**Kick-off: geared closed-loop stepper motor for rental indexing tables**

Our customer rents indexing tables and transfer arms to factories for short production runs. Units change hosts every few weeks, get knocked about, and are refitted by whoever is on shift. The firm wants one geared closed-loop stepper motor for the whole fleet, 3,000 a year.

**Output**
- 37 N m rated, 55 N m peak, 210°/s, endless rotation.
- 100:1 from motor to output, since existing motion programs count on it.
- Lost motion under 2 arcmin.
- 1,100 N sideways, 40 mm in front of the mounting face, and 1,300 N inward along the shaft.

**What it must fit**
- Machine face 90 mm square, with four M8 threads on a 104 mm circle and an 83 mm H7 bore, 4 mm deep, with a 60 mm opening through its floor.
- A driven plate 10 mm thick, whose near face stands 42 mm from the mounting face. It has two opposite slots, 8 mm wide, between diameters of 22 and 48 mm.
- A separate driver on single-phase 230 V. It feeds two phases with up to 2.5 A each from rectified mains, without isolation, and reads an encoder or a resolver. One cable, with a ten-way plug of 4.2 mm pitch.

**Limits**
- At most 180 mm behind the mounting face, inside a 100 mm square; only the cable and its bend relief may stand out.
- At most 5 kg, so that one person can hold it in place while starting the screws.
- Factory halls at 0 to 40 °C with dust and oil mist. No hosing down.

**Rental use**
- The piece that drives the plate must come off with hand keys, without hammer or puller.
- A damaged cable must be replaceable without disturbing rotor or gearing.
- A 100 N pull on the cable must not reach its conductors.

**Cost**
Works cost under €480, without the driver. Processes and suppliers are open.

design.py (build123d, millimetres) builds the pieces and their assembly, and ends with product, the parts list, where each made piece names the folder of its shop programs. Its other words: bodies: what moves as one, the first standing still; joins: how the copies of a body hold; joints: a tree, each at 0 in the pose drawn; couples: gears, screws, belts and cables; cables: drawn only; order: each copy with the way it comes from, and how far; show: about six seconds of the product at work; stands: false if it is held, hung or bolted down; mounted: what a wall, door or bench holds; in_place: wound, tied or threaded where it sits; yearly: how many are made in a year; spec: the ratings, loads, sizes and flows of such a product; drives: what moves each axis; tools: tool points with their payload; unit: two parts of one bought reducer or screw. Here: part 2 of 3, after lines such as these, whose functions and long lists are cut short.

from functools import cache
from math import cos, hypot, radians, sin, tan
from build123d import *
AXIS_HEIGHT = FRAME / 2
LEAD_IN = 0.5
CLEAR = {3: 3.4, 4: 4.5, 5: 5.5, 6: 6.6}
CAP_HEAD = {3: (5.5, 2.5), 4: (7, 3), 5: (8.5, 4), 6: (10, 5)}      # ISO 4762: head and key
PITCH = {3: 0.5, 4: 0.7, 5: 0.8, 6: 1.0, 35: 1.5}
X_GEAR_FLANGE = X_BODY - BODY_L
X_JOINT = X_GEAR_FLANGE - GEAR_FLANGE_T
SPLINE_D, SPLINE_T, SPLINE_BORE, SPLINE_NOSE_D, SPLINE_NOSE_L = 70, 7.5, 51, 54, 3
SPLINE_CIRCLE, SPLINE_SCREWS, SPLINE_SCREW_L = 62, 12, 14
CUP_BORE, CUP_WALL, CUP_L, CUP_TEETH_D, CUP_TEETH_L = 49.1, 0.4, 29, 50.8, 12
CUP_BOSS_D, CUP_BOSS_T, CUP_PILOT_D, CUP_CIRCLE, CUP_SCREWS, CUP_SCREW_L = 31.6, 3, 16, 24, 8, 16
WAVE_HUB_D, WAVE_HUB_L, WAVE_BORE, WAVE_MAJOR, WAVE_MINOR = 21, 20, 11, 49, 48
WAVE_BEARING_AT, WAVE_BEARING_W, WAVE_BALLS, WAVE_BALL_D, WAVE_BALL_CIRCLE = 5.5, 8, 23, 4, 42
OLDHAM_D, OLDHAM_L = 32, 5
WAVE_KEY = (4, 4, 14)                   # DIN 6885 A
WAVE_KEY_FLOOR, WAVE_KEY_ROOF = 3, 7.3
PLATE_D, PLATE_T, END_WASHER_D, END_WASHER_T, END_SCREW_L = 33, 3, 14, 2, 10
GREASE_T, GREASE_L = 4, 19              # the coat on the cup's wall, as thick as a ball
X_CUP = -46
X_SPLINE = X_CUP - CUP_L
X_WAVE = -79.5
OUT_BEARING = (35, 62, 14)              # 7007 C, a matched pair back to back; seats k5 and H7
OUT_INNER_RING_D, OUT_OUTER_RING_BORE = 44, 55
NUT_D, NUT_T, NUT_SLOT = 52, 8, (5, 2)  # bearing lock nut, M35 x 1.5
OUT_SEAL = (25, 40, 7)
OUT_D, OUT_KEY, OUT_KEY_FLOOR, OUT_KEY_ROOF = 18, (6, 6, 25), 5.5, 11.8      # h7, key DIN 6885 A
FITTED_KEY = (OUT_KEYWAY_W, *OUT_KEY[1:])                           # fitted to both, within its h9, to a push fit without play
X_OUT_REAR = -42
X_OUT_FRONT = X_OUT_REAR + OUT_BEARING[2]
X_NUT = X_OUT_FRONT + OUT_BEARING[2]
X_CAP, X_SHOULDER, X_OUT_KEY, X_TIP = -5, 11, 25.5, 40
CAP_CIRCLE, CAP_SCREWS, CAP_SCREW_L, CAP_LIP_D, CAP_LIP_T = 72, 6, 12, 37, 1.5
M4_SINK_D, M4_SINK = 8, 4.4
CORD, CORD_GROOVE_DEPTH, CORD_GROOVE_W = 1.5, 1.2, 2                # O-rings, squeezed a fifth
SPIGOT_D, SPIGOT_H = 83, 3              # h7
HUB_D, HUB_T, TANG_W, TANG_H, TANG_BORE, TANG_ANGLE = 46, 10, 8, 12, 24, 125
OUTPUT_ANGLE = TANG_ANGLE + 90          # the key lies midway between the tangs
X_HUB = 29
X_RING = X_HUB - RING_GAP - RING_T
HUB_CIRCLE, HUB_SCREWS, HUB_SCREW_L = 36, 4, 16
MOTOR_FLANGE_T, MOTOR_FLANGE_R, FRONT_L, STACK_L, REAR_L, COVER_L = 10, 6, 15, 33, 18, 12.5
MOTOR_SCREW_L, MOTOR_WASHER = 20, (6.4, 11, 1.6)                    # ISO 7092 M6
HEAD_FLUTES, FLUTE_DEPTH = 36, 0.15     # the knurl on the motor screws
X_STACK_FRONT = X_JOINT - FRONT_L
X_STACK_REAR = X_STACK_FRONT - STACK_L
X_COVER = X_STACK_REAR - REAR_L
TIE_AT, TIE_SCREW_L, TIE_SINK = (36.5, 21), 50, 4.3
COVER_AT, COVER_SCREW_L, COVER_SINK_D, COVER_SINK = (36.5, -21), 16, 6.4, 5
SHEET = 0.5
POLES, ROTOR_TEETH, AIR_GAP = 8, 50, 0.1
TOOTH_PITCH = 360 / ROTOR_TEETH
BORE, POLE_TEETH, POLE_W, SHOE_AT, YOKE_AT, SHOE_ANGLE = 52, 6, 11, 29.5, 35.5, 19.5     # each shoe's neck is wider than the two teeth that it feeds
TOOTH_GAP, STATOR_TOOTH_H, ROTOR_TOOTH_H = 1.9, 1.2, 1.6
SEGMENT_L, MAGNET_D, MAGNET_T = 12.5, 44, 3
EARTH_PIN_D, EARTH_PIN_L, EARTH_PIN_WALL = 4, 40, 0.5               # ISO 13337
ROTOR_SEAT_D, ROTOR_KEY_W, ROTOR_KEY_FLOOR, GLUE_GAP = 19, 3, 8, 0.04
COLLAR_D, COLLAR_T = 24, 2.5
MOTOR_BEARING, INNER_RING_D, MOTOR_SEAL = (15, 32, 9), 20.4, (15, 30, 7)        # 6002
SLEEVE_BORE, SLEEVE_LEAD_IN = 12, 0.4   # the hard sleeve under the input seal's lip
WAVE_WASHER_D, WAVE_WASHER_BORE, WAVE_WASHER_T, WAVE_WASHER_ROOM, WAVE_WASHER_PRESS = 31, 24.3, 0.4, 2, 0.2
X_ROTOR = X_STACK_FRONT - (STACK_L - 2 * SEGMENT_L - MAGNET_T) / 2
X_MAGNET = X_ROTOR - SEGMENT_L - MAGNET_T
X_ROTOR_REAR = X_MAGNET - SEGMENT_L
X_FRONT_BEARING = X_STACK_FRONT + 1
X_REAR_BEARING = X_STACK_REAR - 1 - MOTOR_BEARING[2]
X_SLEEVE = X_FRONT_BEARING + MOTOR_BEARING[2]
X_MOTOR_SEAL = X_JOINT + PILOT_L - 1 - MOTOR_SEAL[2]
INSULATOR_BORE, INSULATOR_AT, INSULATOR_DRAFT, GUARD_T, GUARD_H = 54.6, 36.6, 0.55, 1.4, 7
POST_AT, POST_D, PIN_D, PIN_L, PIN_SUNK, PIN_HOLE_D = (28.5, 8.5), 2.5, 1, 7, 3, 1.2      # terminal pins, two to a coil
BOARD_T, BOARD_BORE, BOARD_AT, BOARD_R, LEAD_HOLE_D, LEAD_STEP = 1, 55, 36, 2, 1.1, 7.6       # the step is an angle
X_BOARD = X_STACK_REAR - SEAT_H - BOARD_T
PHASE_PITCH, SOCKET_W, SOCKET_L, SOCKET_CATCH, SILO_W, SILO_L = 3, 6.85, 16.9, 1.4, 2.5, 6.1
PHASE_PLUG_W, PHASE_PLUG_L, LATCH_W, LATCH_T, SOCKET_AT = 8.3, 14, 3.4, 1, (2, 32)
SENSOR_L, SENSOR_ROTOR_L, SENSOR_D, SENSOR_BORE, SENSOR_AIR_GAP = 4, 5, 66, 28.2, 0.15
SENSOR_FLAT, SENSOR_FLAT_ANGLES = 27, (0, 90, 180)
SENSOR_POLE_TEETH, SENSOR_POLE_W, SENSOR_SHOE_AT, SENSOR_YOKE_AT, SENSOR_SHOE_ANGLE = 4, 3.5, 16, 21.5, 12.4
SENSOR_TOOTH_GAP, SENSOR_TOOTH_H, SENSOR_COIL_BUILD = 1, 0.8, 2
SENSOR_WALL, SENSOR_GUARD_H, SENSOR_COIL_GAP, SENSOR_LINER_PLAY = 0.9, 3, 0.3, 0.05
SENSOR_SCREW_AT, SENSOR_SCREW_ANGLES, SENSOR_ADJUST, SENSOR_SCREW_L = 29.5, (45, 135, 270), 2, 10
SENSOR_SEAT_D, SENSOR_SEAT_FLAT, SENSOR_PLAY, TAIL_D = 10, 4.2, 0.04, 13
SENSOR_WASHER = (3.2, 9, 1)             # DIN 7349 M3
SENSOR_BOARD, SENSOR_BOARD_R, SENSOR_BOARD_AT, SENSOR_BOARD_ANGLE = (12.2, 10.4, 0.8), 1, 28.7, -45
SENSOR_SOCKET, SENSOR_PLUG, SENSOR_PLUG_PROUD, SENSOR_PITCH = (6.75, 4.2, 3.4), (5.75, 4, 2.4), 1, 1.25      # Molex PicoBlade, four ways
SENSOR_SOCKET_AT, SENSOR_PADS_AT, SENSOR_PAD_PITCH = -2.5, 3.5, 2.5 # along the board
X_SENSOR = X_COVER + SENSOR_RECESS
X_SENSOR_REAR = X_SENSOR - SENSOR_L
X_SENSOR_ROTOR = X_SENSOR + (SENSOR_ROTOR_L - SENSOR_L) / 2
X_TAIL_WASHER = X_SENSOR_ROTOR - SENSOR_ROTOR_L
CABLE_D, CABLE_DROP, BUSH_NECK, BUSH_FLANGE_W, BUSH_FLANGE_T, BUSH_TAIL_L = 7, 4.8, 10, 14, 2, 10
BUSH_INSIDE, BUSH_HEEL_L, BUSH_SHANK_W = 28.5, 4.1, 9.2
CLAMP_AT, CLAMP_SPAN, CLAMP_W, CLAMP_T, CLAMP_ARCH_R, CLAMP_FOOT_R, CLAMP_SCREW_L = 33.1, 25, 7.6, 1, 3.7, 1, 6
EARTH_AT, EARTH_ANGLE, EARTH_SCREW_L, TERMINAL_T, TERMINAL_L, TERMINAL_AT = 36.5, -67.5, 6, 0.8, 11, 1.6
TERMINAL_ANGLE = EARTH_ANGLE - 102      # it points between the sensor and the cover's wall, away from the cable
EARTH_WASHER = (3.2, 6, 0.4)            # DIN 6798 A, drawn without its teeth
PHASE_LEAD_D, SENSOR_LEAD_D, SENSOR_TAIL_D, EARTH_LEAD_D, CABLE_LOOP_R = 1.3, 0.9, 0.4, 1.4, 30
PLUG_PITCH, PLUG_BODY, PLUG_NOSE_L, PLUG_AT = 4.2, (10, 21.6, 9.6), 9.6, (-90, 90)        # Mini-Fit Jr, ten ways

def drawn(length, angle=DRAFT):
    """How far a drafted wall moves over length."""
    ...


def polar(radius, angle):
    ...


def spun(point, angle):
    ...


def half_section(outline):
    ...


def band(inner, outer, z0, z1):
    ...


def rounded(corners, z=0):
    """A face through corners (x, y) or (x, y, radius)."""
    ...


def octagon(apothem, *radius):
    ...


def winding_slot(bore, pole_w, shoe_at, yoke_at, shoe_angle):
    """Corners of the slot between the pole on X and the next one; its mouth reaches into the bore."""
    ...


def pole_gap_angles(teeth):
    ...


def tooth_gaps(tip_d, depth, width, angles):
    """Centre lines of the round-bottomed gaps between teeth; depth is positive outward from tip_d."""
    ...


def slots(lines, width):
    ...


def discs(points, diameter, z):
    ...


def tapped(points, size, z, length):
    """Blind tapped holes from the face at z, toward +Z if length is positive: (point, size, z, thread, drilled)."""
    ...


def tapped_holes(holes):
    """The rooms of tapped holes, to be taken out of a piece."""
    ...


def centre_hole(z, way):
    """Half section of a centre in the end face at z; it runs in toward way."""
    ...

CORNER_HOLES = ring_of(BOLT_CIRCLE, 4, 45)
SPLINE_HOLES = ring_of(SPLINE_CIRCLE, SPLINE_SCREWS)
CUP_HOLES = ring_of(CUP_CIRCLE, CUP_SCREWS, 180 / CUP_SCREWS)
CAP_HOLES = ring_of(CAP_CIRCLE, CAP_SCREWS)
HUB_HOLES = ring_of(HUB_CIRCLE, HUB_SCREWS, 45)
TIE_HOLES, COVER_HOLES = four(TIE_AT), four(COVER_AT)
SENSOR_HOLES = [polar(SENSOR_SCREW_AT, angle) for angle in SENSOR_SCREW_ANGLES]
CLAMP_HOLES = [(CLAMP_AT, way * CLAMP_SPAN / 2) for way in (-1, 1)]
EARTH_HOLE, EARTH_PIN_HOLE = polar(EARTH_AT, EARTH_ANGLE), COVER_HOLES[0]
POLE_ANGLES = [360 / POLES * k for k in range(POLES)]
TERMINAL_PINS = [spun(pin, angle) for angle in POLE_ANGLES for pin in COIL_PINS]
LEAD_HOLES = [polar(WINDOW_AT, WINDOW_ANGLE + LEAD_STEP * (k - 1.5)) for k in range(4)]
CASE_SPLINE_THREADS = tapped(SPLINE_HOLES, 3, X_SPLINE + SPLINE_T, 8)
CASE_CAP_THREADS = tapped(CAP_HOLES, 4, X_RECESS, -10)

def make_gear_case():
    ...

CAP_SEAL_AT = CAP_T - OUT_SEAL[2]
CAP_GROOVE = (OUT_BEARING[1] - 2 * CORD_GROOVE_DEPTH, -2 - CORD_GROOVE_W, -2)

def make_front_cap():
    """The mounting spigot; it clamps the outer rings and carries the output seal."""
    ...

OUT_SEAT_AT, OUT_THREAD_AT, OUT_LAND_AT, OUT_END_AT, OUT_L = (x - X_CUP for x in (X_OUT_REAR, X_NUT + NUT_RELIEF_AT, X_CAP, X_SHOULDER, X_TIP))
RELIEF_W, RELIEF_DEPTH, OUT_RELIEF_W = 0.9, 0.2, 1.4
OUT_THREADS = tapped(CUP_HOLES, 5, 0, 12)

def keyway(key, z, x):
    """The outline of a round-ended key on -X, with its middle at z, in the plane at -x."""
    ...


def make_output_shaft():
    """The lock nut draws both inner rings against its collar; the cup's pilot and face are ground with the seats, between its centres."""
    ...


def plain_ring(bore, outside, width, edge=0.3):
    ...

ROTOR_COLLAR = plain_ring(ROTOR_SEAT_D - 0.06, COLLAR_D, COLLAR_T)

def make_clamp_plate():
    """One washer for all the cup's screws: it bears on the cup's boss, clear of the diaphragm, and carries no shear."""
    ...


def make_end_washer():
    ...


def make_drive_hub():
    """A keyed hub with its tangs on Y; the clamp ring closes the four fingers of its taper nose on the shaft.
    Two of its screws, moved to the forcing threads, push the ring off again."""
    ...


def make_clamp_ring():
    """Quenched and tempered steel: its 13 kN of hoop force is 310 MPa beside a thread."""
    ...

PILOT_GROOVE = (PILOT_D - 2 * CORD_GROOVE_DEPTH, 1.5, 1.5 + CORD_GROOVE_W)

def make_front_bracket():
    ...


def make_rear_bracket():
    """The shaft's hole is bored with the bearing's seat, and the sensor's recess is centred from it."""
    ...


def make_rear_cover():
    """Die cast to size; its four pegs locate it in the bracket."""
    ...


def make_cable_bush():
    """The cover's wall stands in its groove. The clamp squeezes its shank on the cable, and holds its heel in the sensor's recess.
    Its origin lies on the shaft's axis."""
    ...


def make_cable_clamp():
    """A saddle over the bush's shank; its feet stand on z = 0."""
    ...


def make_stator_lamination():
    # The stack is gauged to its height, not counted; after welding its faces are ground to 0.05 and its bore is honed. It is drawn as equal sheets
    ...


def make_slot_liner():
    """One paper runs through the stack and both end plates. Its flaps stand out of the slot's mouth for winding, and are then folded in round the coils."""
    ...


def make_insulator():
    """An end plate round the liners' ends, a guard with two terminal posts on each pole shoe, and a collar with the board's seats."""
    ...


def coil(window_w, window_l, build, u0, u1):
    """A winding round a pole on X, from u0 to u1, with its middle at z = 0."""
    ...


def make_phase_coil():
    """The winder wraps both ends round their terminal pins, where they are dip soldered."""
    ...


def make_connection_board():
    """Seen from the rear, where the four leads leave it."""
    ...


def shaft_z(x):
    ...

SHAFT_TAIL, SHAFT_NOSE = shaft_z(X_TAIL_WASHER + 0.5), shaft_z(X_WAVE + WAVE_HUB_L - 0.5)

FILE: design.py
SHAFT_REAR_ROUNDS = [(SENSOR_SEAT_D, SHAFT_TAIL, shaft_z(X_SENSOR_ROTOR)), (TAIL_D, shaft_z(X_SENSOR_ROTOR), shaft_z(X_REAR_BEARING - 1)),
                     (MOTOR_BEARING[0] + 0.01, shaft_z(X_REAR_BEARING - 1), shaft_z(X_REAR_BEARING + MOTOR_BEARING[2])),
                     (ROTOR_SEAT_D, shaft_z(X_REAR_BEARING + MOTOR_BEARING[2]), 0)]
SHAFT_FRONT_ROUNDS = [(MOTOR_BEARING[0] + 0.01, shaft_z(X_FRONT_BEARING), shaft_z(X_SLEEVE)), (SLEEVE_BORE + 0.02, shaft_z(X_SLEEVE), shaft_z(X_WAVE - 0.5)),
                      (WAVE_BORE - 0.01, shaft_z(X_WAVE - 0.5), SHAFT_NOSE)]
SHAFT_REAR = [point for d, z0, z1 in SHAFT_REAR_ROUNDS for point in ((d, z0, 0.4), (d, z1))]
SHAFT_COLLAR = [(COLLAR_D, 0, 0.3), (COLLAR_D, COLLAR_T, 0.3), (ROTOR_SEAT_D, COLLAR_T), (ROTOR_SEAT_D, shaft_z(X_FRONT_BEARING))]
SHAFT_FRONT = [point for d, z0, z1 in SHAFT_FRONT_ROUNDS for point in ((d, z0), (d, z1, 0.3))]
SHAFT_REAR_GROOVES = [(round(d) - 2 * RELIEF_DEPTH, z1 - RELIEF_W, z1) for d, _, z1 in SHAFT_REAR_ROUNDS if d != TAIL_D]
SHAFT_FRONT_GROOVES = [(round(d) - 2 * RELIEF_DEPTH, z0, z0 + RELIEF_W) for d, z0, _ in SHAFT_FRONT_ROUNDS]
SHAFT_THREADS = tapped([(0, 0)], 4, SHAFT_TAIL, 9) + tapped([(0, 0)], 4, SHAFT_NOSE, -9)
X_WAVE_KEY = X_WAVE + WAVE_KEY[2] / 2 + 2
ROTOR_KEYWAY = (ROTOR_KEY_W, ROTOR_KEY_W, 2 * ROTOR_KEY_W - shaft_z(X_REAR_BEARING + MOTOR_BEARING[2]))
ROTOR_KEYWAY_AT = ROTOR_KEY_W / 2 - ROTOR_KEYWAY[2] / 2
SENSOR_FLAT_END = shaft_z(X_SENSOR_ROTOR)


def make_motor_shaft():
    with BuildPart() as shaft:
        revolve(half_section([(0, SHAFT_TAIL), *SHAFT_REAR, *SHAFT_COLLAR, *SHAFT_FRONT, (0, SHAFT_NOSE)]))
        for d, z0, z1 in SHAFT_REAR_GROOVES + SHAFT_FRONT_GROOVES:
            revolve(band(d, COLLAR_D, z0, z1), mode=Mode.SUBTRACT)
        extrude(keyway(WAVE_KEY, shaft_z(X_WAVE_KEY), WAVE_KEY_FLOOR), WAVE_KEY[1], mode=Mode.SUBTRACT)
        extrude(keyway(ROTOR_KEYWAY, ROTOR_KEYWAY_AT, ROTOR_KEY_FLOOR), COLLAR_D / 2, mode=Mode.SUBTRACT)
        with Locations((-SENSOR_SEAT_FLAT, 0, SENSOR_FLAT_END)):
            Box(SENSOR_SEAT_D, SENSOR_SEAT_D, SENSOR_FLAT_END - SHAFT_TAIL, align=(Align.MAX, Align.CENTER, Align.MAX), mode=Mode.SUBTRACT)
        add(tapped_holes(SHAFT_THREADS), mode=Mode.SUBTRACT)
        for z, way in ((SHAFT_TAIL, 1), (SHAFT_NOSE, -1)):
            revolve(centre_hole(z, way), mode=Mode.SUBTRACT)
    return shaft.part


SLEEVE_L = X_WAVE - X_SLEEVE
SEAL_SLEEVE = [(MOTOR_SEAL[0], 0, 0.3), (MOTOR_SEAL[0], SLEEVE_L, SLEEVE_LEAD_IN), (SLEEVE_BORE, SLEEVE_L, 0.2), (SLEEVE_BORE, 0, 0.2)]


def make_seal_sleeve():
    """The lip's track, hardened and plunge ground. It is pressed on after the bearing, and the wave generator bears on its end."""
    with BuildPart() as sleeve:
        revolve(half_section(SEAL_SLEEVE))
    return sleeve.part


ROTOR_D, SENSOR_ROTOR_D = BORE - 2 * AIR_GAP, SENSOR_BORE - 2 * SENSOR_AIR_GAP
# The teeth stand a quarter pitch off the key, so that the stack that is turned over lies half a pitch on.
ROTOR_GAP_ANGLES = [TOOTH_PITCH * (k + 1 / 4) for k in range(ROTOR_TEETH)]
ROTOR_GAPS = tooth_gaps(ROTOR_D, -ROTOR_TOOTH_H, TOOTH_GAP, ROTOR_GAP_ANGLES)
SENSOR_ROTOR_GAPS = tooth_gaps(SENSOR_ROTOR_D, -SENSOR_TOOTH_H, SENSOR_TOOTH_GAP, ROTOR_GAP_ANGLES)
ROTOR_TAB_W, ROTOR_TAB_AT = ROTOR_KEY_W - GLUE_GAP, ROTOR_KEY_FLOOR + 0.2


def make_rotor_lamination():
    # The rotor is ground to size between its shaft's centres; the resin between the teeth is left out
    with BuildPart() as lamination:
        with BuildSketch():
            Circle(ROTOR_D / 2)
            add(slots(ROTOR_GAPS, TOOTH_GAP), mode=Mode.SUBTRACT)
            Circle((ROTOR_SEAT_D + GLUE_GAP) / 2, mode=Mode.SUBTRACT)
            with Locations((-ROTOR_TAB_AT, 0)):
                Rectangle(ROTOR_KEY_W, ROTOR_TAB_W, align=(Align.MAX, Align.CENTER))
        extrude(amount=SHEET)
    return lamination.part


def make_rotor_collar():
    with BuildPart() as collar:
        revolve(half_section(ROTOR_COLLAR))
    return collar.part


# ---- Resolver
SENSOR_SLOT = winding_slot(SENSOR_BORE, SENSOR_POLE_W, SENSOR_SHOE_AT, SENSOR_YOKE_AT, SENSOR_SHOE_ANGLE)
SENSOR_GAPS = tooth_gaps(SENSOR_BORE, SENSOR_TOOTH_H, SENSOR_TOOTH_GAP, pole_gap_angles(SENSOR_POLE_TEETH))
SENSOR_SCREW_SLOTS = [tuple(spun((SENSOR_SCREW_AT, way * SENSOR_ADJUST / 2), angle) for way in (-1, 1)) for angle in SENSOR_SCREW_ANGLES]
SENSOR_OUTSIDE = SENSOR_D - 0.03


def make_sensor_stator_lamination():
    """Its flats pass the cable's clamp, the phase socket and the phase leads; the slots let it turn to the electrical zero."""
    with BuildPart() as lamination:
        with BuildSketch():
            Circle(SENSOR_OUTSIDE / 2)
            with Locations(*[Location(polar(SENSOR_FLAT, angle), angle) for angle in SENSOR_FLAT_ANGLES]):
                Rectangle(SENSOR_D, SENSOR_D, align=(Align.MIN, Align.CENTER), mode=Mode.SUBTRACT)
            Circle(SENSOR_BORE / 2, mode=Mode.SUBTRACT)
            with PolarLocations(0, POLES):
                add(rounded(SENSOR_SLOT), mode=Mode.SUBTRACT)
            add(slots(SENSOR_GAPS, SENSOR_TOOTH_GAP), mode=Mode.SUBTRACT)
            add(slots(SENSOR_SCREW_SLOTS, CLEAR[3]), mode=Mode.SUBTRACT)
        extrude(amount=SHEET)
    return lamination.part


def make_sensor_rotor_lamination():
    """The stack slips on the shaft's flat and is clamped by an end screw, so that it comes off before the rear bracket."""
    with BuildPart() as lamination:
        with BuildSketch():
            Circle(SENSOR_ROTOR_D / 2)
            add(slots(SENSOR_ROTOR_GAPS, SENSOR_TOOTH_GAP), mode=Mode.SUBTRACT)
            Circle((SENSOR_SEAT_D + SENSOR_PLAY) / 2, mode=Mode.SUBTRACT)
            with Locations((-SENSOR_SEAT_FLAT - SENSOR_PLAY / 2, 0)):
                Rectangle(SENSOR_SEAT_D / 4, SENSOR_SEAT_D, align=(Align.MAX, Align.CENTER))
        extrude(amount=SHEET)
    return lamination.part


SENSOR_COIL_FROM, SENSOR_COIL_TO = SENSOR_SHOE_AT + SENSOR_COIL_GAP, SENSOR_YOKE_AT - SENSOR_COIL_GAP
SENSOR_COIL_FLANK = SENSOR_POLE_W / 2 + SENSOR_LINER_PLAY + SENSOR_WALL
SENSOR_INSULATOR_AT = SENSOR_COIL_TO + SENSOR_WALL


def make_sensor_insulator():
    """A collar with a bridge over each pole, a liner down both its flanks and a guard on its shoe."""
    middle, span = (SENSOR_COIL_FROM + SENSOR_COIL_TO) / 2, SENSOR_COIL_TO - SENSOR_COIL_FROM
    with BuildPart() as insulator:
        with BuildSketch():
            add(rounded(octagon(SENSOR_INSULATOR_AT, 2 * SENSOR_WALL)))
            add(rounded(octagon(SENSOR_COIL_TO, SENSOR_WALL)), mode=Mode.SUBTRACT)
            with PolarLocations(SENSOR_COIL_FROM - SENSOR_WALL / 2, POLES):
                Rectangle(SENSOR_WALL, 2 * (SENSOR_COIL_FLANK + SENSOR_COIL_BUILD))
        extrude(amount=SENSOR_GUARD_H)
        with BuildSketch():
            with PolarLocations(middle, POLES):
                Rectangle(span, 2 * SENSOR_COIL_FLANK)
        extrude(amount=SENSOR_WALL)
        with BuildSketch():
            with PolarLocations(middle, POLES):
                Rectangle(span, 2 * SENSOR_COIL_FLANK)
                Rectangle(span, SENSOR_POLE_W + 2 * SENSOR_LINER_PLAY, mode=Mode.SUBTRACT)
        extrude(amount=0.1 - SENSOR_L / 2)
    return insulator.part


def make_sensor_coil():
    """The eight are wound in one run, as two half bridges."""
    with BuildPart() as winding:
        add(coil(2 * SENSOR_COIL_FLANK, SENSOR_L + 2 * SENSOR_WALL, SENSOR_COIL_BUILD, SENSOR_COIL_FROM, SENSOR_COIL_TO))
    return winding.part


SENSOR_PADS = [(SENSOR_PAD_PITCH * (k - 1.5), SENSOR_PADS_AT) for k in range(4)]


def make_sensor_board():
    """Lies on the sensor's yoke. The winding's four ends are soldered to its pads, behind the socket."""
    with BuildPart() as board:
        with BuildSketch():
            RectangleRounded(*SENSOR_BOARD[:2], SENSOR_BOARD_R)
        extrude(amount=SENSOR_BOARD[2])
    return board.part


# ---- Bought parts
def make_circular_spline():
    with BuildPart() as spline:
        revolve(half_section([(SPLINE_D - 0.01, 0, 0.3), (SPLINE_D - 0.01, SPLINE_T, LEAD_IN), (SPLINE_NOSE_D, SPLINE_T),
                              (SPLINE_NOSE_D, SPLINE_T + SPLINE_NOSE_L, 0.3), (SPLINE_BORE, SPLINE_T + SPLINE_NOSE_L, 0.3), (SPLINE_BORE, 0, 0.3)]))
        extrude(discs(SPLINE_HOLES, CLEAR[3], 0), SPLINE_T, mode=Mode.SUBTRACT)
    return spline.part


def make_flexspline():
    # Drawn round and without its teeth
    wall_d = CUP_BORE + 2 * CUP_WALL
    with BuildPart() as cup:
        revolve(half_section([(CUP_PILOT_D, 0, LEAD_IN), (wall_d, 0, 0.6), (wall_d, CUP_TEETH_L + 1 - CUP_L), (CUP_TEETH_D, CUP_TEETH_L - CUP_L),
                              (CUP_TEETH_D, -CUP_L, 0.2), (CUP_BORE, -CUP_L), (CUP_BORE, -CUP_WALL, 0.4), (CUP_BOSS_D, -CUP_WALL, 0.4),
                              (CUP_BOSS_D, -CUP_BOSS_T), (CUP_PILOT_D, -CUP_BOSS_T)]))
        extrude(discs(CUP_HOLES, CLEAR[5], 0), -CUP_BOSS_T, mode=Mode.SUBTRACT)
    return cup.part


def make_wave_generator():
    """Keyed hub, sliding coupling, elliptical cam and its thin ball bearing."""
    race = WAVE_BEARING_AT + WAVE_BEARING_W / 2
    with BuildPart() as generator:
        with BuildSketch(Plane.XY.offset(WAVE_BEARING_AT)):
            Ellipse(WAVE_MAJOR / 2, WAVE_MINOR / 2)
        extrude(amount=WAVE_BEARING_W)
        for z0, z1 in ((WAVE_BEARING_AT, race - 0.5), (race + 0.5, WAVE_BEARING_AT + WAVE_BEARING_W)):
            revolve(band(WAVE_BALL_CIRCLE - WAVE_BALL_D + 0.6, WAVE_BALL_CIRCLE + WAVE_BALL_D - 0.6, z0, z1), mode=Mode.SUBTRACT)
        with Locations((0, 0, race)), PolarLocations(WAVE_BALL_CIRCLE / 2, WAVE_BALLS):
            Sphere(WAVE_BALL_D / 2)
        revolve(band(0, WAVE_HUB_D, 0, WAVE_HUB_L))
        revolve(band(0, OLDHAM_D, race + WAVE_BEARING_W / 2, race + WAVE_BEARING_W / 2 + OLDHAM_L))
        revolve(half_section([(0, 0), (WAVE_BORE + 0.6, 0), (WAVE_BORE, 0.3), (WAVE_BORE, WAVE_HUB_L), (0, WAVE_HUB_L)]), mode=Mode.SUBTRACT)
        Box(WAVE_KEY_ROOF, WAVE_KEY[0], WAVE_HUB_L, align=(Align.MAX, Align.CENTER, Align.MIN), mode=Mode.SUBTRACT)
    return generator.part


def make_ring(bore, outside, width, edge=0):
    # Washers, magnet and grease; also the bearings' rings, without races and shields
    with BuildPart() as ring:
        revolve(half_section(plain_ring(bore, outside, width, edge)) if edge else band(bore, outside, 0, width))
    return ring.part


def make_angular_inner_ring():
    # Its balls are drawn with it, and the cage and races left out
    bore, outside, width = OUT_BEARING
    with BuildPart() as ring:
        revolve(half_section(plain_ring(bore, OUT_INNER_RING_D, width, 0.6)))
        with Locations((0, 0, width / 2)), PolarLocations((bore + outside) / 4 + 0.3, 16):
            Sphere(2.9)
    return ring.part


def make_lip_seal(bore, outside, width):
    """Its lip points to -Z, where the grease is, and presses on the shaft."""
    with BuildPart() as seal:
        revolve(half_section([(outside + 0.1, 0, LEAD_IN), (outside + 0.1, width), (bore + 1.5, width), (bore + 1.5, width - 3), (bore - 0.4, 2),
                              (bore + 1.5, 1), (bore + 4, 1), (bore + 4, width - 1.5), (outside - 3, width - 1.5), (outside - 3, 0)]))
    return seal.part


def make_o_ring(bore):
    with BuildPart() as ring:
        Torus((bore + CORD) / 2, CORD / 2)
    return ring.part


def make_wave_washer():
    """Three waves, which press the rear bearing's outer ring toward the front."""
    # Drawn a little higher than it sits, not at its free height
    rise, steps = (WAVE_WASHER_ROOM + WAVE_WASHER_PRESS - WAVE_WASHER_T) / 2, 24
    with BuildPart() as washer:
        for wave in range(3):
            sections = []
            for k in range(steps // 3 + 1):
                angle = 120 * wave + 360 / steps * k
                middle = (*polar((WAVE_WASHER_D + WAVE_WASHER_BORE) / 4, angle), rise * cos(radians(3 * angle)))
                plane = Plane(middle, x_dir=(*polar(1, angle), 0), z_dir=(*polar(1, angle + 90), 0))
                sections.append(Face.make_rect((WAVE_WASHER_D - WAVE_WASHER_BORE) / 2, WAVE_WASHER_T, plane))
            loft(sections)
    return washer.part


def make_lock_nut():
    """Its tapered side bears on the inner ring."""
    bore, (slot_w, slot_depth) = OUT_BEARING[0], NUT_SLOT
    with BuildPart() as nut:
        revolve(half_section([(bore, 0), (OUT_INNER_RING_D, 0), (NUT_D, drawn((NUT_D - OUT_INNER_RING_D) / 2, 30)), (NUT_D, NUT_T, 0.3), (bore, NUT_T)]))
        with PolarLocations(NUT_D / 2, 4):
            Box(2 * slot_depth, slot_w, NUT_T, align=(Align.CENTER, Align.CENTER, Align.MIN), mode=Mode.SUBTRACT)
    return nut.part


def make_earth_pin():
    """A slotted spring pin, drawn as it sits."""
    outside = EARTH_PIN_D + 0.04
    bore = outside - 2 * EARTH_PIN_WALL
    with BuildPart() as pin:
        revolve(half_section([(outside, 0, 0.3), (outside, EARTH_PIN_L, 0.3), (bore, EARTH_PIN_L), (bore, 0)]))
        Box(outside, EARTH_PIN_WALL, EARTH_PIN_L, align=(Align.MIN, Align.CENTER, Align.MIN), mode=Mode.SUBTRACT)
    return pin.part


def make_terminal_pin():
    # The knurl that grips the insulator is left out
    with BuildPart() as pin:
        revolve(half_section([(0, 0), (PIN_D, 0, 0.2), (PIN_D, PIN_L, 0.35), (0, PIN_L)]))
    return pin.part


def make_key(key):
    with BuildPart() as piece:
        extrude(keyway(key, 0, 0), key[1])
    return piece.part


def make_cap_screw(size, length):
    head_d, key = CAP_HEAD[size]
    with BuildPart() as screw:
        revolve(half_section([(0, -length), (size, -length, 0.1 * size), (size, 0), (head_d, 0), (head_d, size, 0.1 * size), (0, size)]))
        with BuildSketch(Plane.XY.offset(size)):
            RegularPolygon(key / 2, 6, major_radius=False)
        extrude(amount=-0.55 * size, mode=Mode.SUBTRACT)
    return screw.part


def make_motor_screw():
    """Its head is knurled."""
    with BuildPart() as screw:
        add(make_cap_screw(6, MOTOR_SCREW_L))
        with BuildSketch(Plane.XY.offset(1)):
            with PolarLocations(CAP_HEAD[6][0] / 2, HEAD_FLUTES):
                RegularPolygon(FLUTE_DEPTH, 4)
        extrude(amount=5, mode=Mode.SUBTRACT)
    return screw.part


def silos(width):
    """The four noses of the phase plug, about the Z axis; two are chamfered, which keys it."""
    with BuildSketch() as outline:
        with GridLocations(PHASE_PITCH, PHASE_PITCH, 2, 2):
            Rectangle(width, width)
        chamfer(outline.vertices().group_by(Axis.Y)[0].sort_by(Axis.X)[:2] + outline.vertices().group_by(Axis.Y)[2].sort_by(Axis.X)[2:], width / 4)
    return outline.sketch


def make_phase_socket():
    """Its mouth lies at z = 0 and looks toward +Z; the plug's latch drops behind the catch on +Y."""
    with BuildPart() as socket:
        Box(SOCKET_W, SOCKET_W, SOCKET_L, align=(Align.CENTER, Align.CENTER, Align.MAX))
        extrude(silos(SILO_W), -SILO_L - LEAD_IN, mode=Mode.SUBTRACT)
        with BuildSketch(Plane.YZ):
            Polygon((SOCKET_W / 2, 0), (SOCKET_W / 2, -2 * SOCKET_CATCH), (SOCKET_W / 2 + SOCKET_CATCH, -2 * SOCKET_CATCH), align=None)
        extrude(amount=SOCKET_CATCH / 2, both=True)
    return socket.part


def make_phase_plug():
    # The latch is drawn without its hook
    body_l, latch_at = PHASE_PLUG_L - SILO_L, SOCKET_W / 2 + SOCKET_CATCH + 0.2
    with BuildPart() as plug:
        Box(SOCKET_W, PHASE_PLUG_W, body_l, align=(Align.CENTER, Align.CENTER, Align.MIN))
        extrude(silos(SILO_W + 0.04), -SILO_L)
        with Locations((0, latch_at, LATCH_W / 2)):
            Box(LATCH_W, LATCH_T, SILO_L + body_l / 2, align=(Align.CENTER, Align.MIN, Align.CENTER))
            Box(LATCH_W, latch_at - SOCKET_W / 2, LATCH_T, align=(Align.CENTER, Align.MAX, Align.CENTER))
    return plug.part


SENSOR_PLUG_END = SENSOR_PLUG[1] - SENSOR_PLUG_PROUD - SENSOR_SOCKET[1] / 2


def make_sensor_socket():
    """Lies on the sensor's board with its mouth to -Y; a slot keys the plug."""
    width, length, height = SENSOR_SOCKET
    with BuildPart() as socket:
        Box(width, length, height, align=(Align.CENTER, Align.CENTER, Align.MIN))
        with Locations((0, SENSOR_PLUG_END, height / 2)):
            Box(*SENSOR_PLUG, align=(Align.CENTER, Align.MAX, Align.CENTER), mode=Mode.SUBTRACT)
            Box(SENSOR_PITCH + 0.2, length, height, align=(Align.CENTER, Align.MAX, Align.MIN), mode=Mode.SUBTRACT)
    return socket.part


def make_sensor_plug():
    width, length, height = SENSOR_PLUG
    with BuildPart() as plug:
        with Locations((0, SENSOR_PLUG_END, SENSOR_SOCKET[2] / 2)):
            Box(width + 0.04, length, height + 0.04, align=(Align.CENTER, Align.MAX, Align.CENTER))
            Box(SENSOR_PITCH, length, SENSOR_SOCKET[2] / 2, align=(Align.CENTER, Align.MAX, Align.MIN))
    return plug.part


def make_earth_terminal():
    with BuildPart() as terminal:
        with BuildSketch():
            Circle(2.75)
            Rectangle(TERMINAL_L - 1, 2.4, align=(Align.MIN, Align.CENTER))
            Circle(1.6, mode=Mode.SUBTRACT)
        extrude(amount=TERMINAL_T)
        with Locations(Location((TERMINAL_L, 0, TERMINAL_AT), (0, 90, 0))):
            Cylinder(1.5, 5, align=(Align.CENTER, Align.CENTER, Align.MAX))
    return terminal.part


def make_cable_plug():
    """Lies on its flat side, with the cable entering from +X; two chamfered noses key it."""
    depth, width, height = PLUG_BODY
    with BuildPart() as plug:
        Box(depth, width, height, align=(Align.MAX, Align.CENTER, Align.MIN))
        with BuildSketch(Plane((-depth, 0, height / 2), x_dir=(0, 1, 0), z_dir=(-1, 0, 0))) as noses:
            with GridLocations(PLUG_PITCH, PLUG_PITCH, 5, 2):
                Rectangle(3.6, 3.6)
            chamfer(noses.vertices().group_by(Axis.Y)[0].sort_by(Axis.X)[:4], 0.9)
            with GridLocations(PLUG_PITCH, PLUG_PITCH, 5, 2):
                Rectangle(1.8, 1.8, mode=Mode.SUBTRACT)
        extrude(amount=PLUG_NOSE_L)
        with Locations((-depth + 2, 0, height)):
            Box(3, 3.4, 2, align=(Align.CENTER, Align.CENTER, Align.MIN))
        with Locations((-depth, 0, height + 2)):
            Box(13, 3.4, 1.2, align=(Align.CENTER, Align.CENTER, Align.MIN))
    return plug.part


# ---- Places in the product
def at(x, point=(0, 0), turn=0, flip=False):
    """A piece's origin at station x and at point across the shaft, turned about the shaft; flipped, its Z points to the rear."""
    shaft = Plane((x, 0, AXIS_HEIGHT), x_dir=(0, 1, 0), z_dir=(1, 0, 0)).location
    return shaft * Pos(*point) * Rot(0, 0, turn) * Rot(180 * flip, 0, 0)


def on_output(x, point=(0, 0), flip=False):
    return at(x, spun(point, OUTPUT_ANGLE), OUTPUT_ANGLE, flip)


def sheets(length):
    return range(round(length / SHEET))


if __name__ == "__main__":
    stator_lamination, rotor_lamination = make_stator_lamination(), make_rotor_lamination()
    sensor_stator_lamination, sensor_rotor_lamination = make_sensor_stator_lamination(), make_sensor_rotor_lamination()
    insulator, phase_coil, sensor_coil = make_insulator(), make_phase_coil(), make_sensor_coil()
    motor_inner = make_ring(MOTOR_BEARING[0], INNER_RING_D, MOTOR_BEARING[2])
    motor_outer = make_ring(INNER_RING_D + 0.5, *MOTOR_BEARING[1:], 0.3)
    output_inner, output_outer = make_angular_inner_ring(), make_ring(OUT_OUTER_RING_BORE, *OUT_BEARING[1:], 0.6)
    motor_washer, motor_screw = make_ring(*MOTOR_WASHER), make_motor_screw()
    tie_screw, cover_screw, sensor_screw = make_cap_screw(4, TIE_SCREW_L), make_cap_screw(3, COVER_SCREW_L), make_cap_screw(3, SENSOR_SCREW_L)
    spline_screw, cup_screw = make_cap_screw(3, SPLINE_SCREW_L), make_cap_screw(5, CUP_SCREW_L)
    slot_liner, terminal_pin, sensor_insulator, sensor_washer = make_slot_liner(), make_terminal_pin(), make_sensor_insulator(), make_ring(*SENSOR_WASHER)
    cap_screw, hub_screw, clamp_screw = make_cap_screw(4, CAP_SCREW_L), make_cap_screw(4, HUB_SCREW_L), make_cap_screw(3, CLAMP_SCREW_L)
    end_washer, end_screw = make_end_washer(), make_cap_screw(4, END_SCREW_L)
    on_yoke = at(X_SENSOR_REAR, polar(SENSOR_BOARD_AT, SENSOR_BOARD_ANGLE), SENSOR_BOARD_ANGLE, flip=True)
    on_board, in_line = on_yoke * Pos(0, SENSOR_SOCKET_AT, SENSOR_BOARD[2]), at(X_COVER - SOCKET_W / 2, SOCKET_AT) * Rot(0, 90, 0)
    assembly = Compound(children=[
        at(0) * make_gear_case(),  # Gear case-1
        at(X_CAP) * make_front_cap(),  # Front cap-1
        at(X_CAP + CAP_SEAL_AT) * make_lip_seal(*OUT_SEAL),  # Output seal-1
        at(X_CAP + sum(CAP_GROOVE[1:]) / 2) * make_o_ring(CAP_GROOVE[0] - 0.1),  # Cap O-ring-1
        *[at(SPIGOT_H - M4_SINK, hole) * cap_screw for hole in CAP_HOLES],  # Cap screw
        *[at(x) * output_outer for x in (X_OUT_REAR, X_OUT_FRONT)],  # Output bearing outer ring
        at(X_SPLINE) * make_circular_spline(),  # Circular spline-1
        *[at(X_SPLINE, hole, flip=True) * spline_screw for hole in SPLINE_HOLES],  # Spline screw

        on_output(X_CUP) * make_output_shaft(),  # Output shaft-1
        *[on_output(x) * output_inner for x in (X_OUT_REAR, X_OUT_FRONT)],  # Output bearing inner ring
        on_output(X_NUT) * make_lock_nut(),  # Lock nut-1
        on_output(X_CUP) * make_flexspline(),  # Flexspline-1
        on_output(X_CUP - CUP_WALL, flip=True) * make_ring(CUP_BORE - 2 * GREASE_T, CUP_BORE, GREASE_L, 0.4),  # Gear grease-1
        on_output(X_CUP - CUP_BOSS_T - PLATE_T) * make_clamp_plate(),  # Clamp plate-1
        *[on_output(X_CUP - CUP_BOSS_T - PLATE_T, hole, flip=True) * cup_screw for hole in CUP_HOLES],  # Cup screw
        on_output(X_OUT_KEY, (-OUT_KEY_FLOOR, 0)) * make_key(FITTED_KEY),  # Output key-1
        on_output(X_HUB) * make_drive_hub(),  # Drive hub-1
        on_output(X_RING) * make_clamp_ring(),  # Clamp ring-1
        *[on_output(X_HUB + HUB_T - M4_SINK, hole) * hub_screw for hole in HUB_HOLES],  # Hub screw
        at(X_JOINT) * make_front_bracket(),  # Front bracket-1
        at(X_MOTOR_SEAL + MOTOR_SEAL[2], flip=True) * make_lip_seal(*MOTOR_SEAL),  # Input seal-1
        at(X_JOINT + sum(PILOT_GROOVE[1:]) / 2) * make_o_ring(PILOT_GROOVE[0] - 0.1),  # Pilot O-ring-1
        *[at(X_JOINT - MOTOR_FLANGE_T, hole, flip=True) * motor_washer for hole in CORNER_HOLES],  # Motor washer
        *[at(X_JOINT - MOTOR_FLANGE_T - MOTOR_WASHER[2], hole, flip=True) * motor_screw for hole in CORNER_HOLES],  # Motor screw
        *[at(X_STACK_REAR + k * SHEET) * stator_lamination for k in sheets(STACK_L)],  # Stator lamination
        at(X_STACK_FRONT, EARTH_PIN_HOLE, flip=True) * make_earth_pin(),  # Earth pin-1
        at(X_STACK_FRONT) * insulator,  # Insulator-1
        at(X_STACK_REAR, flip=True) * insulator,  # Insulator-2
        *[at(X_STACK_REAR + STACK_L / 2, turn=angle) * slot_liner for angle in POLE_ANGLES],  # Slot liner
        *[at(X_STACK_REAR - GUARD_H + PIN_SUNK, pin, flip=True) * terminal_pin for pin in TERMINAL_PINS],  # Terminal pin
        *[at(X_STACK_REAR + STACK_L / 2, turn=angle) * phase_coil for angle in POLE_ANGLES],  # Phase coil
        at(X_BOARD + BOARD_T, flip=True) * make_connection_board(),  # Connection board-1
        in_line * make_phase_socket(),  # Phase socket-1
        in_line * make_phase_plug(),  # Phase plug-1
        at(X_STACK_REAR) * make_rear_bracket(),  # Rear bracket-1
        *[at(X_JOINT - TIE_SINK, hole) * tie_screw for hole in TIE_HOLES],  # Tie screw
        *[at(x) * motor_outer for x in (X_FRONT_BEARING, X_REAR_BEARING)],  # Motor bearing outer ring
        at(X_REAR_BEARING - WAVE_WASHER_ROOM / 2) * make_wave_washer(),  # Wave washer-1
        at(X_ROTOR) * make_motor_shaft(),  # Motor shaft-1
        *[at(x) * motor_inner for x in (X_FRONT_BEARING, X_REAR_BEARING)],  # Motor bearing inner ring
        *[at(X_ROTOR - k * SHEET, flip=True) * rotor_lamination for k in sheets(SEGMENT_L)],  # Rotor lamination
        at(X_MAGNET) * make_ring(ROTOR_SEAT_D + 0.1, MAGNET_D, MAGNET_T),  # Rotor magnet-1
        *[at(X_MAGNET - (k + 1) * SHEET) * rotor_lamination for k in sheets(SEGMENT_L)],  # Rotor lamination
        at(X_ROTOR_REAR - COLLAR_T) * make_rotor_collar(),  # Rotor collar-1
        at(X_SLEEVE) * make_seal_sleeve(),  # Seal sleeve-1
        at(X_WAVE_KEY, (-WAVE_KEY_FLOOR, 0)) * make_key(WAVE_KEY),  # Input key-1
        at(X_WAVE) * make_wave_generator(),  # Wave generator-1
        at(X_WAVE + WAVE_HUB_L) * end_washer,  # End washer-1
        at(X_WAVE + WAVE_HUB_L + END_WASHER_T) * end_screw,  # End screw-1
        *[at(X_SENSOR_ROTOR - (k + 1) * SHEET) * sensor_rotor_lamination for k in sheets(SENSOR_ROTOR_L)],  # Sensor rotor lamination
        at(X_TAIL_WASHER, flip=True) * end_washer,  # End washer-2
        at(X_TAIL_WASHER - END_WASHER_T, flip=True) * end_screw,  # End screw-2
        *[at(X_SENSOR - (k + 1) * SHEET) * sensor_stator_lamination for k in sheets(SENSOR_L)],  # Sensor stator lamination
        at(X_SENSOR) * sensor_insulator,  # Sensor insulator-1
        at(X_SENSOR_REAR, flip=True) * sensor_insulator,  # Sensor insulator-2
        *[at(X_SENSOR - SENSOR_L / 2, turn=angle) * sensor_coil for angle in POLE_ANGLES],  # Sensor coil
        *[at(X_SENSOR_REAR, hole, flip=True) * sensor_washer for hole in SENSOR_HOLES],  # Sensor washer
        *[at(X_SENSOR_REAR - SENSOR_WASHER[2], hole, flip=True) * sensor_screw for hole in SENSOR_HOLES],  # Sensor screw
        on_yoke * make_sensor_board(),  # Sensor board-1
        on_board * make_sensor_socket(),  # Sensor socket-1
        on_board * make_sensor_plug(),  # Sensor plug-1
        at(X_COVER, EARTH_HOLE, TERMINAL_ANGLE, flip=True) * make_earth_terminal(),  # Earth terminal-1
        at(X_COVER - TERMINAL_T, EARTH_HOLE, flip=True) * make_ring(*EARTH_WASHER),  # Earth washer-1
        at(X_COVER - TERMINAL_T - EARTH_WASHER[2], EARTH_HOLE, flip=True) * make_cap_screw(3, EARTH_SCREW_L),  # Earth screw-1
        at(X_COVER) * make_cable_bush(),  # Cable bush-1
        at(X_COVER, (CLAMP_AT, 0), flip=True) * make_cable_clamp(),  # Cable clamp-1
        *[at(X_COVER - CLAMP_T, hole, flip=True) * clamp_screw for hole in CLAMP_HOLES],  # Clamp screw
        at(X_COVER) * make_rear_cover(),  # Rear cover-1
        *[at(X_COVER - COVER_L + COVER_SINK, hole, flip=True) * cover_screw for hole in COVER_HOLES],  # Cover screw
        Pos(*PLUG_AT) * make_cable_plug(),  # Cable plug-1
    ])


# ---- The product
def names(piece, count, first=1):
    return [f"{piece}-{k}" for k in range(first, first + count)]


def threads(holes, through=()):
    blind = [(point, size, z, z + length) for point, size, z, length, _ in holes]
    return [{"male": False, "d": size, "pitch": PITCH[size], "from": [*point, z0], "to": [*point, z1]} for point, size, z0, z1 in (*blind, *through)]


def nut_thread(male, z0, z1):
    return {"male": male, "d": OUT_BEARING[0], "pitch": PITCH[OUT_BEARING[0]], "from": [0, 0, z0], "to": [0, 0, z1]}


def made(piece, material, finish, **more):
    return {piece: {"folder": piece.lower().replace(" ", "_"), "material": material, "finish": finish, **more}}


def bought(piece, name, finish="steel", **more):
    return {piece: {"bought": name, "finish": finish, **more}}


def screw(piece, size, length):
    return bought(piece, f"ISO4762 M{size}x{length}", "blackened steel")


def put(copies, way, travel):
    """One step, along the shaft: way is 1 from the output side and -1 from the rear."""
    return {"put": [copies] if isinstance(copies, str) else copies, "from": [way, 0, 0], "travel": travel}


def stack(copies, way, travel):
    return [put(copy, way, travel) for copy in copies]


def stacked(name, copies, way):
    """A stack of sheets, which is finished before it meets another piece."""
    return {"group": name, "steps": [{"put": [copies[0]]}, *stack(copies[1:], way, 3)]}


def neighbours(copies, join):
    return [[a, b, join] for a, b in zip(copies, copies[1:])]


def lead(diameter, finish, *places):
    """A cable through (x, point across the shaft, direction along the shaft, direction across it)."""
    return {"d": diameter, "finish": finish, "through": [["frame", [x, p[0], AXIS_HEIGHT + p[1]], [dx, *d]] for x, p, dx, d in places]}


STATOR = names("Stator lamination", len(sheets(STACK_L)))
FRONT_STACK = names("Rotor lamination", len(sheets(SEGMENT_L)))
REAR_STACK = names("Rotor lamination", len(FRONT_STACK), len(FRONT_STACK) + 1)
SENSOR_ROTOR, SENSOR_STATOR = names("Sensor rotor lamination", len(sheets(SENSOR_ROTOR_L))), names("Sensor stator lamination", len(sheets(SENSOR_L)))
PHASE_COILS, SENSOR_COILS, LINERS, PINS = names("Phase coil", POLES), names("Sensor coil", POLES), names("Slot liner", POLES), names("Terminal pin", 2 * POLES)
MOTOR_BEARINGS, OUTPUT_BEARINGS = ([[f"{kind} bearing {ring} ring-{k}" for ring in ("inner", "outer")] for k in (1, 2)] for kind in ("Motor", "Output"))
GEAR_SET = "strain wave reducer component set, cup type, size 20, 100:1, 40 N m rated, 82 N m peak"
OUTPUT_BEARING = "angular contact ball bearing 7007 C, 35 x 62 x 14, of a matched DB pair with light preload"
PAINT, CORE_STEEL = "#3c3e44 paint", "electrical steel M400-50A"
SHAFT_AXIS = {"at": [0, 0, AXIS_HEIGHT], "axis": [1, 0, 0]}
X_CABLE = X_COVER - CABLE_DROP
X_SENSOR_BOARD = X_SENSOR_REAR - SENSOR_BOARD[2]
LACED_POLE = SENSOR_BOARD_ANGLE - 360 / POLES
PHASE_COLOURS, PHASE_WAYS = ("black", "green", "red", "blue"), ((-1, -1), (1, -1), (-1, 1), (1, 1))
LANE_AT, LANE_DEPTH, CORE_BEND, EARTH_DEPTH = 35, 6.2, 5, 9         # the cores' ways under the cover


def cable():
    """400 mm of jacket: out of the bush, down to the floor, and round to its plug."""
    floor, near, far = CABLE_D / 2 - AXIS_HEIGHT, PLUG_AT[1], PLUG_AT[1] + 2 * CABLE_LOOP_R
    bend = PLUG_AT[0] + 2.5 * CABLE_LOOP_R
    return lead(CABLE_D, "black rubber", (X_CABLE, (BUSH_INSIDE, 0), 0, (1, 0)), (X_CABLE, (2 * CABLE_LOOP_R, 0), 0, (1, 0)),
                (X_CABLE + 12, (near + CABLE_LOOP_R, floor / 2), 0.45, (0.75, -0.5)), (PLUG_AT[0], (far, floor), 1, (0, 0)), (bend, (far, floor), 1, (0, 0)),
                (bend + CABLE_LOOP_R, (near + CABLE_LOOP_R, floor), 0, (-1, 0)), (bend, (near, floor), -1, (0, 0)),
                (PLUG_AT[0], (near, PLUG_BODY[2] / 2 - AXIS_HEIGHT), -1, (0, 0)))


def behind(depth, point, heading, climb=0):
    """A place on a core's way, depth behind the rear bracket, where it heads so many degrees across the shaft."""
    return X_COVER - depth, point, -climb, polar(1, heading)


def in_bundle(k, spread, depth, point, heading, climb=0):
    """The same for the k-th of four cores that lie in a square."""
    side, level = (way * spread / 2 for way in PHASE_WAYS[k])
    return behind(depth + level, [a + b for a, b in zip(point, polar(side, heading - 90))], heading, climb)


def phase_lead(k):
    """From the jacket round the outside of a sensor screw, and into the phase plug."""
    pitch, screw = PHASE_LEAD_D + 0.1, SENSOR_SCREW_ANGLES[0]
    return lead(PHASE_LEAD_D, f"{PHASE_COLOURS[k]} plastic", in_bundle(k, pitch, CABLE_DROP, (BUSH_INSIDE + 1, pitch), 180),
                in_bundle(k, pitch, LANE_DEPTH - 0.7, (BUSH_INSIDE + 0.5 - CORE_BEND, pitch + CORE_BEND + 0.5), 90, 0.1),
                in_bundle(k, pitch, LANE_DEPTH, (SENSOR_FLAT, 3 * CORE_BEND), 65), in_bundle(k, pitch, LANE_DEPTH, polar(LANE_AT, screw), screw + 90),
                in_bundle(k, PHASE_PITCH, SOCKET_W / 2, (SOCKET_AT[0] + PHASE_PLUG_L - SILO_L, SOCKET_AT[1]), 180))


def board_lead(k):
    """Soldered into the connection board; out through the window, round the next sensor screw, and into the phase socket."""
    pitch, screw = PHASE_LEAD_D + 0.1, SENSOR_SCREW_ANGLES[1]
    return lead(PHASE_LEAD_D, f"{PHASE_COLOURS[k]} plastic", (X_BOARD, LEAD_HOLES[k], -1, (0, 0)), (X_COVER + 1, LEAD_HOLES[k], -1, (0, 0)),
                in_bundle(k, pitch, LANE_DEPTH, polar(LANE_AT - 1, screw + 22), screw - 68), in_bundle(k, pitch, LANE_DEPTH, polar(LANE_AT, screw), screw - 90),
                in_bundle(k, PHASE_PITCH, SOCKET_W / 2, (SOCKET_AT[0] - SOCKET_L, SOCKET_AT[1]), 0))


def on_sensor_board(x, y):
    return spun((SENSOR_BOARD_AT + x, -y), SENSOR_BOARD_ANGLE)


def sensor_lead(k, colour):
    """Away from the phase leads, and into the sensor plug."""
    way, mouth = k - 1.5, SENSOR_SOCKET_AT - SENSOR_SOCKET[1] / 2 - SENSOR_PLUG_PROUD
    return lead(SENSOR_LEAD_D, f"{colour} plastic", behind(CABLE_DROP + way, (BUSH_INSIDE + 1, -0.5), 180),
                behind(CABLE_DROP + way * 0.6, (BUSH_INSIDE - CORE_BEND + 0.5 + way * 0.3, -1 - CORE_BEND), 275),
                (X_SENSOR_BOARD - SENSOR_SOCKET[2] / 2, on_sensor_board(SENSOR_PITCH * way, mouth), 0, polar(1, SENSOR_BOARD_ANGLE - 90)))


def coil_shoulder(k, radius, side):
    """A place on the rear end turn of the k-th sensor coil from the one that carries the winding's ends."""
    across, back = polar(SENSOR_COIL_BUILD, 45)
    return X_SENSOR_REAR - SENSOR_WALL - back, spun((radius, side * (SENSOR_COIL_FLANK + across)), LACED_POLE - 360 / POLES * k)


def sensor_tail(k):
    """A sleeved end of the sensor's winding, from its pad over the collar to the coil on which the four ends are laced."""
    over = spun((SENSOR_INSULATOR_AT - 1 + k / 2, SENSOR_COIL_FLANK + 5 + k / 2), LACED_POLE)
    return lead(SENSOR_TAIL_D, "yellow plastic", (X_SENSOR_BOARD, on_sensor_board(*SENSOR_PADS[k]), -1, polar(1, LACED_POLE - 75)),
                (X_SENSOR_REAR - SENSOR_GUARD_H - 1, over, 0, polar(1, LACED_POLE - 120)), (*coil_shoulder(0, SENSOR_COIL_FROM + 1 + k, 1), 0.6, polar(1, LACED_POLE - 110)))


def sensor_link(k):
    # The wires that cross from one coil to the next are drawn as one bundle
    way = polar(-1, LACED_POLE + 90 - 360 / POLES * (k + 0.5))
    return lead(SENSOR_TAIL_D, "copper", (*coil_shoulder(k, SENSOR_COIL_TO - 1, -1), 0, way), (*coil_shoulder(k + 1, SENSOR_COIL_TO - 1, 1), 0, way))


def earth_lead():
    """It runs past its terminal and loops back, so that it is the last core to go taut."""
    end = [a + b for a, b in zip(EARTH_HOLE, polar(TERMINAL_L, TERMINAL_ANGLE))]
    return lead(EARTH_LEAD_D, "#9fb52a plastic", behind(CABLE_DROP + 1, (BUSH_INSIDE + 1, -2), 180),
                behind(EARTH_DEPTH - 1, (BUSH_INSIDE - CORE_BEND, -3 - CORE_BEND), 260, 0.3), behind(EARTH_DEPTH, polar(SENSOR_FLAT - 2, -45), 225),
                behind(EARTH_DEPTH, (0, 2 - SENSOR_FLAT), 180), behind(LANE_DEPTH, (-2 * CORE_BEND, -SENSOR_SCREW_AT - 2), 270, -0.4),
                behind(TERMINAL_AT + 1, (-CORE_BEND + 1, end[1] - 1), 0, -0.25), behind(TERMINAL_AT, end, TERMINAL_ANGLE + 180))


product = {
    "name": "Geared closed-loop stepper motor, 90 mm, 100:1",
    "yearly": 3000,
    "pieces": {
        **made("Gear case", "aluminium A356", PAINT, threads=threads(CASE_SPLINE_THREADS + CASE_CAP_THREADS, [(p, 6, X_JOINT, X_GEAR_FLANGE) for p in CORNER_HOLES])),
        **made("Front cap", "aluminium 6061-T6", "aluminium"),
        **made("Output shaft", "alloy steel 42CrMo4", "steel", threads=[*threads(OUT_THREADS), nut_thread(True, OUT_THREAD_AT, OUT_LAND_AT)]),
        **made("Clamp plate", "steel C45", "blackened steel"),
        **made("End washer", "free-cutting steel 11SMnPb30", "blackened steel"),
        **made("Drive hub", "aluminium 7075-T6", "aluminium"),
        **made("Clamp ring", "alloy steel 42CrMo4", "nickel"),
        **made("Front bracket", "aluminium A380", PAINT),
        **made("Rear bracket", "aluminium A380", PAINT),
        **made("Rear cover", "aluminium A380", PAINT),
        **made("Cable bush", "rubber CR", "black rubber"),
        **made("Cable clamp", "stainless steel 304", "stainless steel"),
        **made("Stator lamination", CORE_STEEL, "#282725 paint"),       # only the outside of the welded stack is painted
        **made("Insulator", "PA6-GF30 V0", "#e9e6dc plastic"),
        **made("Connection board", "FR4", "green plastic"),
        **made("Motor shaft", "stainless steel 303", "stainless steel"),
        **made("Seal sleeve", "bearing steel 100Cr6", "steel"),
        **made("Rotor lamination", CORE_STEEL, "steel"),
        **made("Rotor collar", "aluminium 6061-T6", "aluminium"),
        **made("Sensor stator lamination", CORE_STEEL, "steel"),
        **made("Sensor rotor lamination", CORE_STEEL, "steel"),
        **made("Sensor insulator", "PA6-GF30 V0", "#e9e6dc plastic"),
        **made("Sensor board", "FR4", "green plastic"),
        **bought("Circular spline", GEAR_SET, material="ductile iron", grams=100),
        **bought("Flexspline", GEAR_SET, material="steel", grams=40),
        **bought("Wave generator", GEAR_SET, material="steel", grams=140),
        **bought("Output bearing inner ring", OUTPUT_BEARING, material="bearing steel", grams=80),
        **bought("Output bearing outer ring", OUTPUT_BEARING, material="bearing steel", grams=75),
        **bought("Motor bearing inner ring", "BEARING 6002"),
        **bought("Motor bearing outer ring", "BEARING 6002"),
        **bought("Output seal", "rotary shaft lip seal 25 x 40 x 7, NBR", "black rubber", material="rubber NBR", grams=7),
        **bought("Input seal", "rotary shaft lip seal 15 x 30 x 7, NBR", "black rubber", material="rubber NBR", grams=5),
        **bought("Cap O-ring", f"ORING {CAP_GROOVE[0] - 0.1:g}x{CORD}", "black rubber", material="rubber NBR"),
        **bought("Pilot O-ring", f"ORING {PILOT_GROOVE[0] - 0.1:g}x{CORD}", "black rubber", material="rubber NBR"),
        **bought("Lock nut", "bearing lock nut DIN 981 KM 7, M35 x 1.5, 52 x 8", material="steel", grams=62, threads=[nut_thread(False, 0, NUT_T)]),
        **bought("Gear grease", "lithium grease for strain wave gears, NLGI 2 (Harmonic Grease SK-1A)", "#d9b44a plastic", material="grease", grams=16),
        **bought("Wave washer", "wave spring washer for bearing 6002, 24.3 x 31 x 0.4, 3.6 free, 89 N at 2 high", material="spring steel", grams=0.9, flexible=True),
        **bought("Output key", "parallel key DIN 6885 A 6 x 6 x 25", material="steel C45", grams=7),
        **bought("Input key", "parallel key DIN 6885 A 4 x 4 x 14", material="steel C45", grams=1.6),
        **bought("Rotor magnet", "NdFeB ring magnet 44 x 19 x 3, axial, 1.2 T, 150 C, supplied unmagnetised", "nickel", material="NdFeB", grams=28),
        **bought("Phase coil", "enamelled copper winding wire 0.8 mm, 30 turns, 0.12 ohm, 2.5 A", "copper", material="copper", grams=15),
        **bought("Slot liner", "aramid slot paper 0.25 x 38 (Nomex 410), 8 kV, creased", "#e8dcb5 plastic", material="aramid paper", grams=0.5, flexible=True),
        **bought("Terminal pin", "coil former terminal pin 1 x 7, with a knurled foot, tinned", "tin", material="phosphor bronze", grams=0.05),
        **bought("Earth pin", "slotted spring pin ISO 13337 4 x 40", "stainless steel", material="stainless spring steel 301", grams=1.7),
        **bought("Sensor coil", "enamelled copper winding wire 0.12 mm, 400 turns", "copper", material="copper", grams=1.1),
        **bought("Phase socket", "Molex Micro-Fit 3.0 43020-0401 in-line housing with pins for 0.5 mm2, 4 ways, 600 V, 5 A, 105 C", "black plastic", material="PA6", grams=1),
        **bought("Phase plug", "Molex Micro-Fit 3.0 43025-0400 plug with contacts for 0.5 mm2, 4 ways, 600 V, 5 A, 105 C", "black plastic", material="PA6", grams=1),
        **bought("Sensor socket", "Molex PicoBlade 53261-0471 header, 4 ways, 1 A", "white plastic", material="PA6", grams=0.2),
        **bought("Sensor plug", "Molex PicoBlade 51021-0400 plug with crimp contacts, 1 A", "white plastic", material="PA6", grams=0.1),
        **bought("Sensor washer", "washer DIN 7349 M3, 3.2 x 9 x 1", material="steel", grams=0.4),
        **bought("Earth washer", "serrated lock washer DIN 6798 A 3.2, 3.2 x 6 x 0.4", material="spring steel", grams=0.06),
        **bought("Earth terminal", "crimp ring terminal M3, 0.5 mm2, earth", "tin", material="copper", grams=0.5),
        **bought("Cable plug", "Molex Mini-Fit Jr 5557-10R plug, 10 ways, 600 V, 7 A", "white plastic", material="PA6", grams=5),
        **bought("Motor washer", "washer ISO 7092 M6, 6.4 x 11 x 1.6", "blackened steel", material="steel", grams=0.8),
        **screw("Motor screw", 6, MOTOR_SCREW_L), **screw("Tie screw", 4, TIE_SCREW_L), **screw("Cover screw", 3, COVER_SCREW_L),
        **screw("Sensor screw", 3, SENSOR_SCREW_L), **screw("Earth screw", 3, EARTH_SCREW_L), **screw("End screw", 4, END_SCREW_L),
        **screw("Spline screw", 3, SPLINE_SCREW_L), **screw("Cup screw", 5, CUP_SCREW_L), **screw("Cap screw", 4, CAP_SCREW_L),
        **screw("Hub screw", 4, HUB_SCREW_L), **screw("Clamp screw", 3, CLAMP_SCREW_L),
    },
    "bodies": {
        "frame": ["Gear case-1"],
        "output": ["Output shaft-1", *names("Output bearing inner ring", 2), "Lock nut-1", "Flexspline-1", "Gear grease-1", "Clamp plate-1",
                   *names("Cup screw", CUP_SCREWS), "Output key-1", "Drive hub-1", "Clamp ring-1", *names("Hub screw", HUB_SCREWS)],
        "rotor": ["Motor shaft-1", *names("Motor bearing inner ring", 2), *FRONT_STACK, "Rotor magnet-1", *REAR_STACK, "Rotor collar-1",
                  "Seal sleeve-1", "Input key-1", "Wave generator-1", *names("End washer", 2), *names("End screw", 2), *SENSOR_ROTOR],
    },
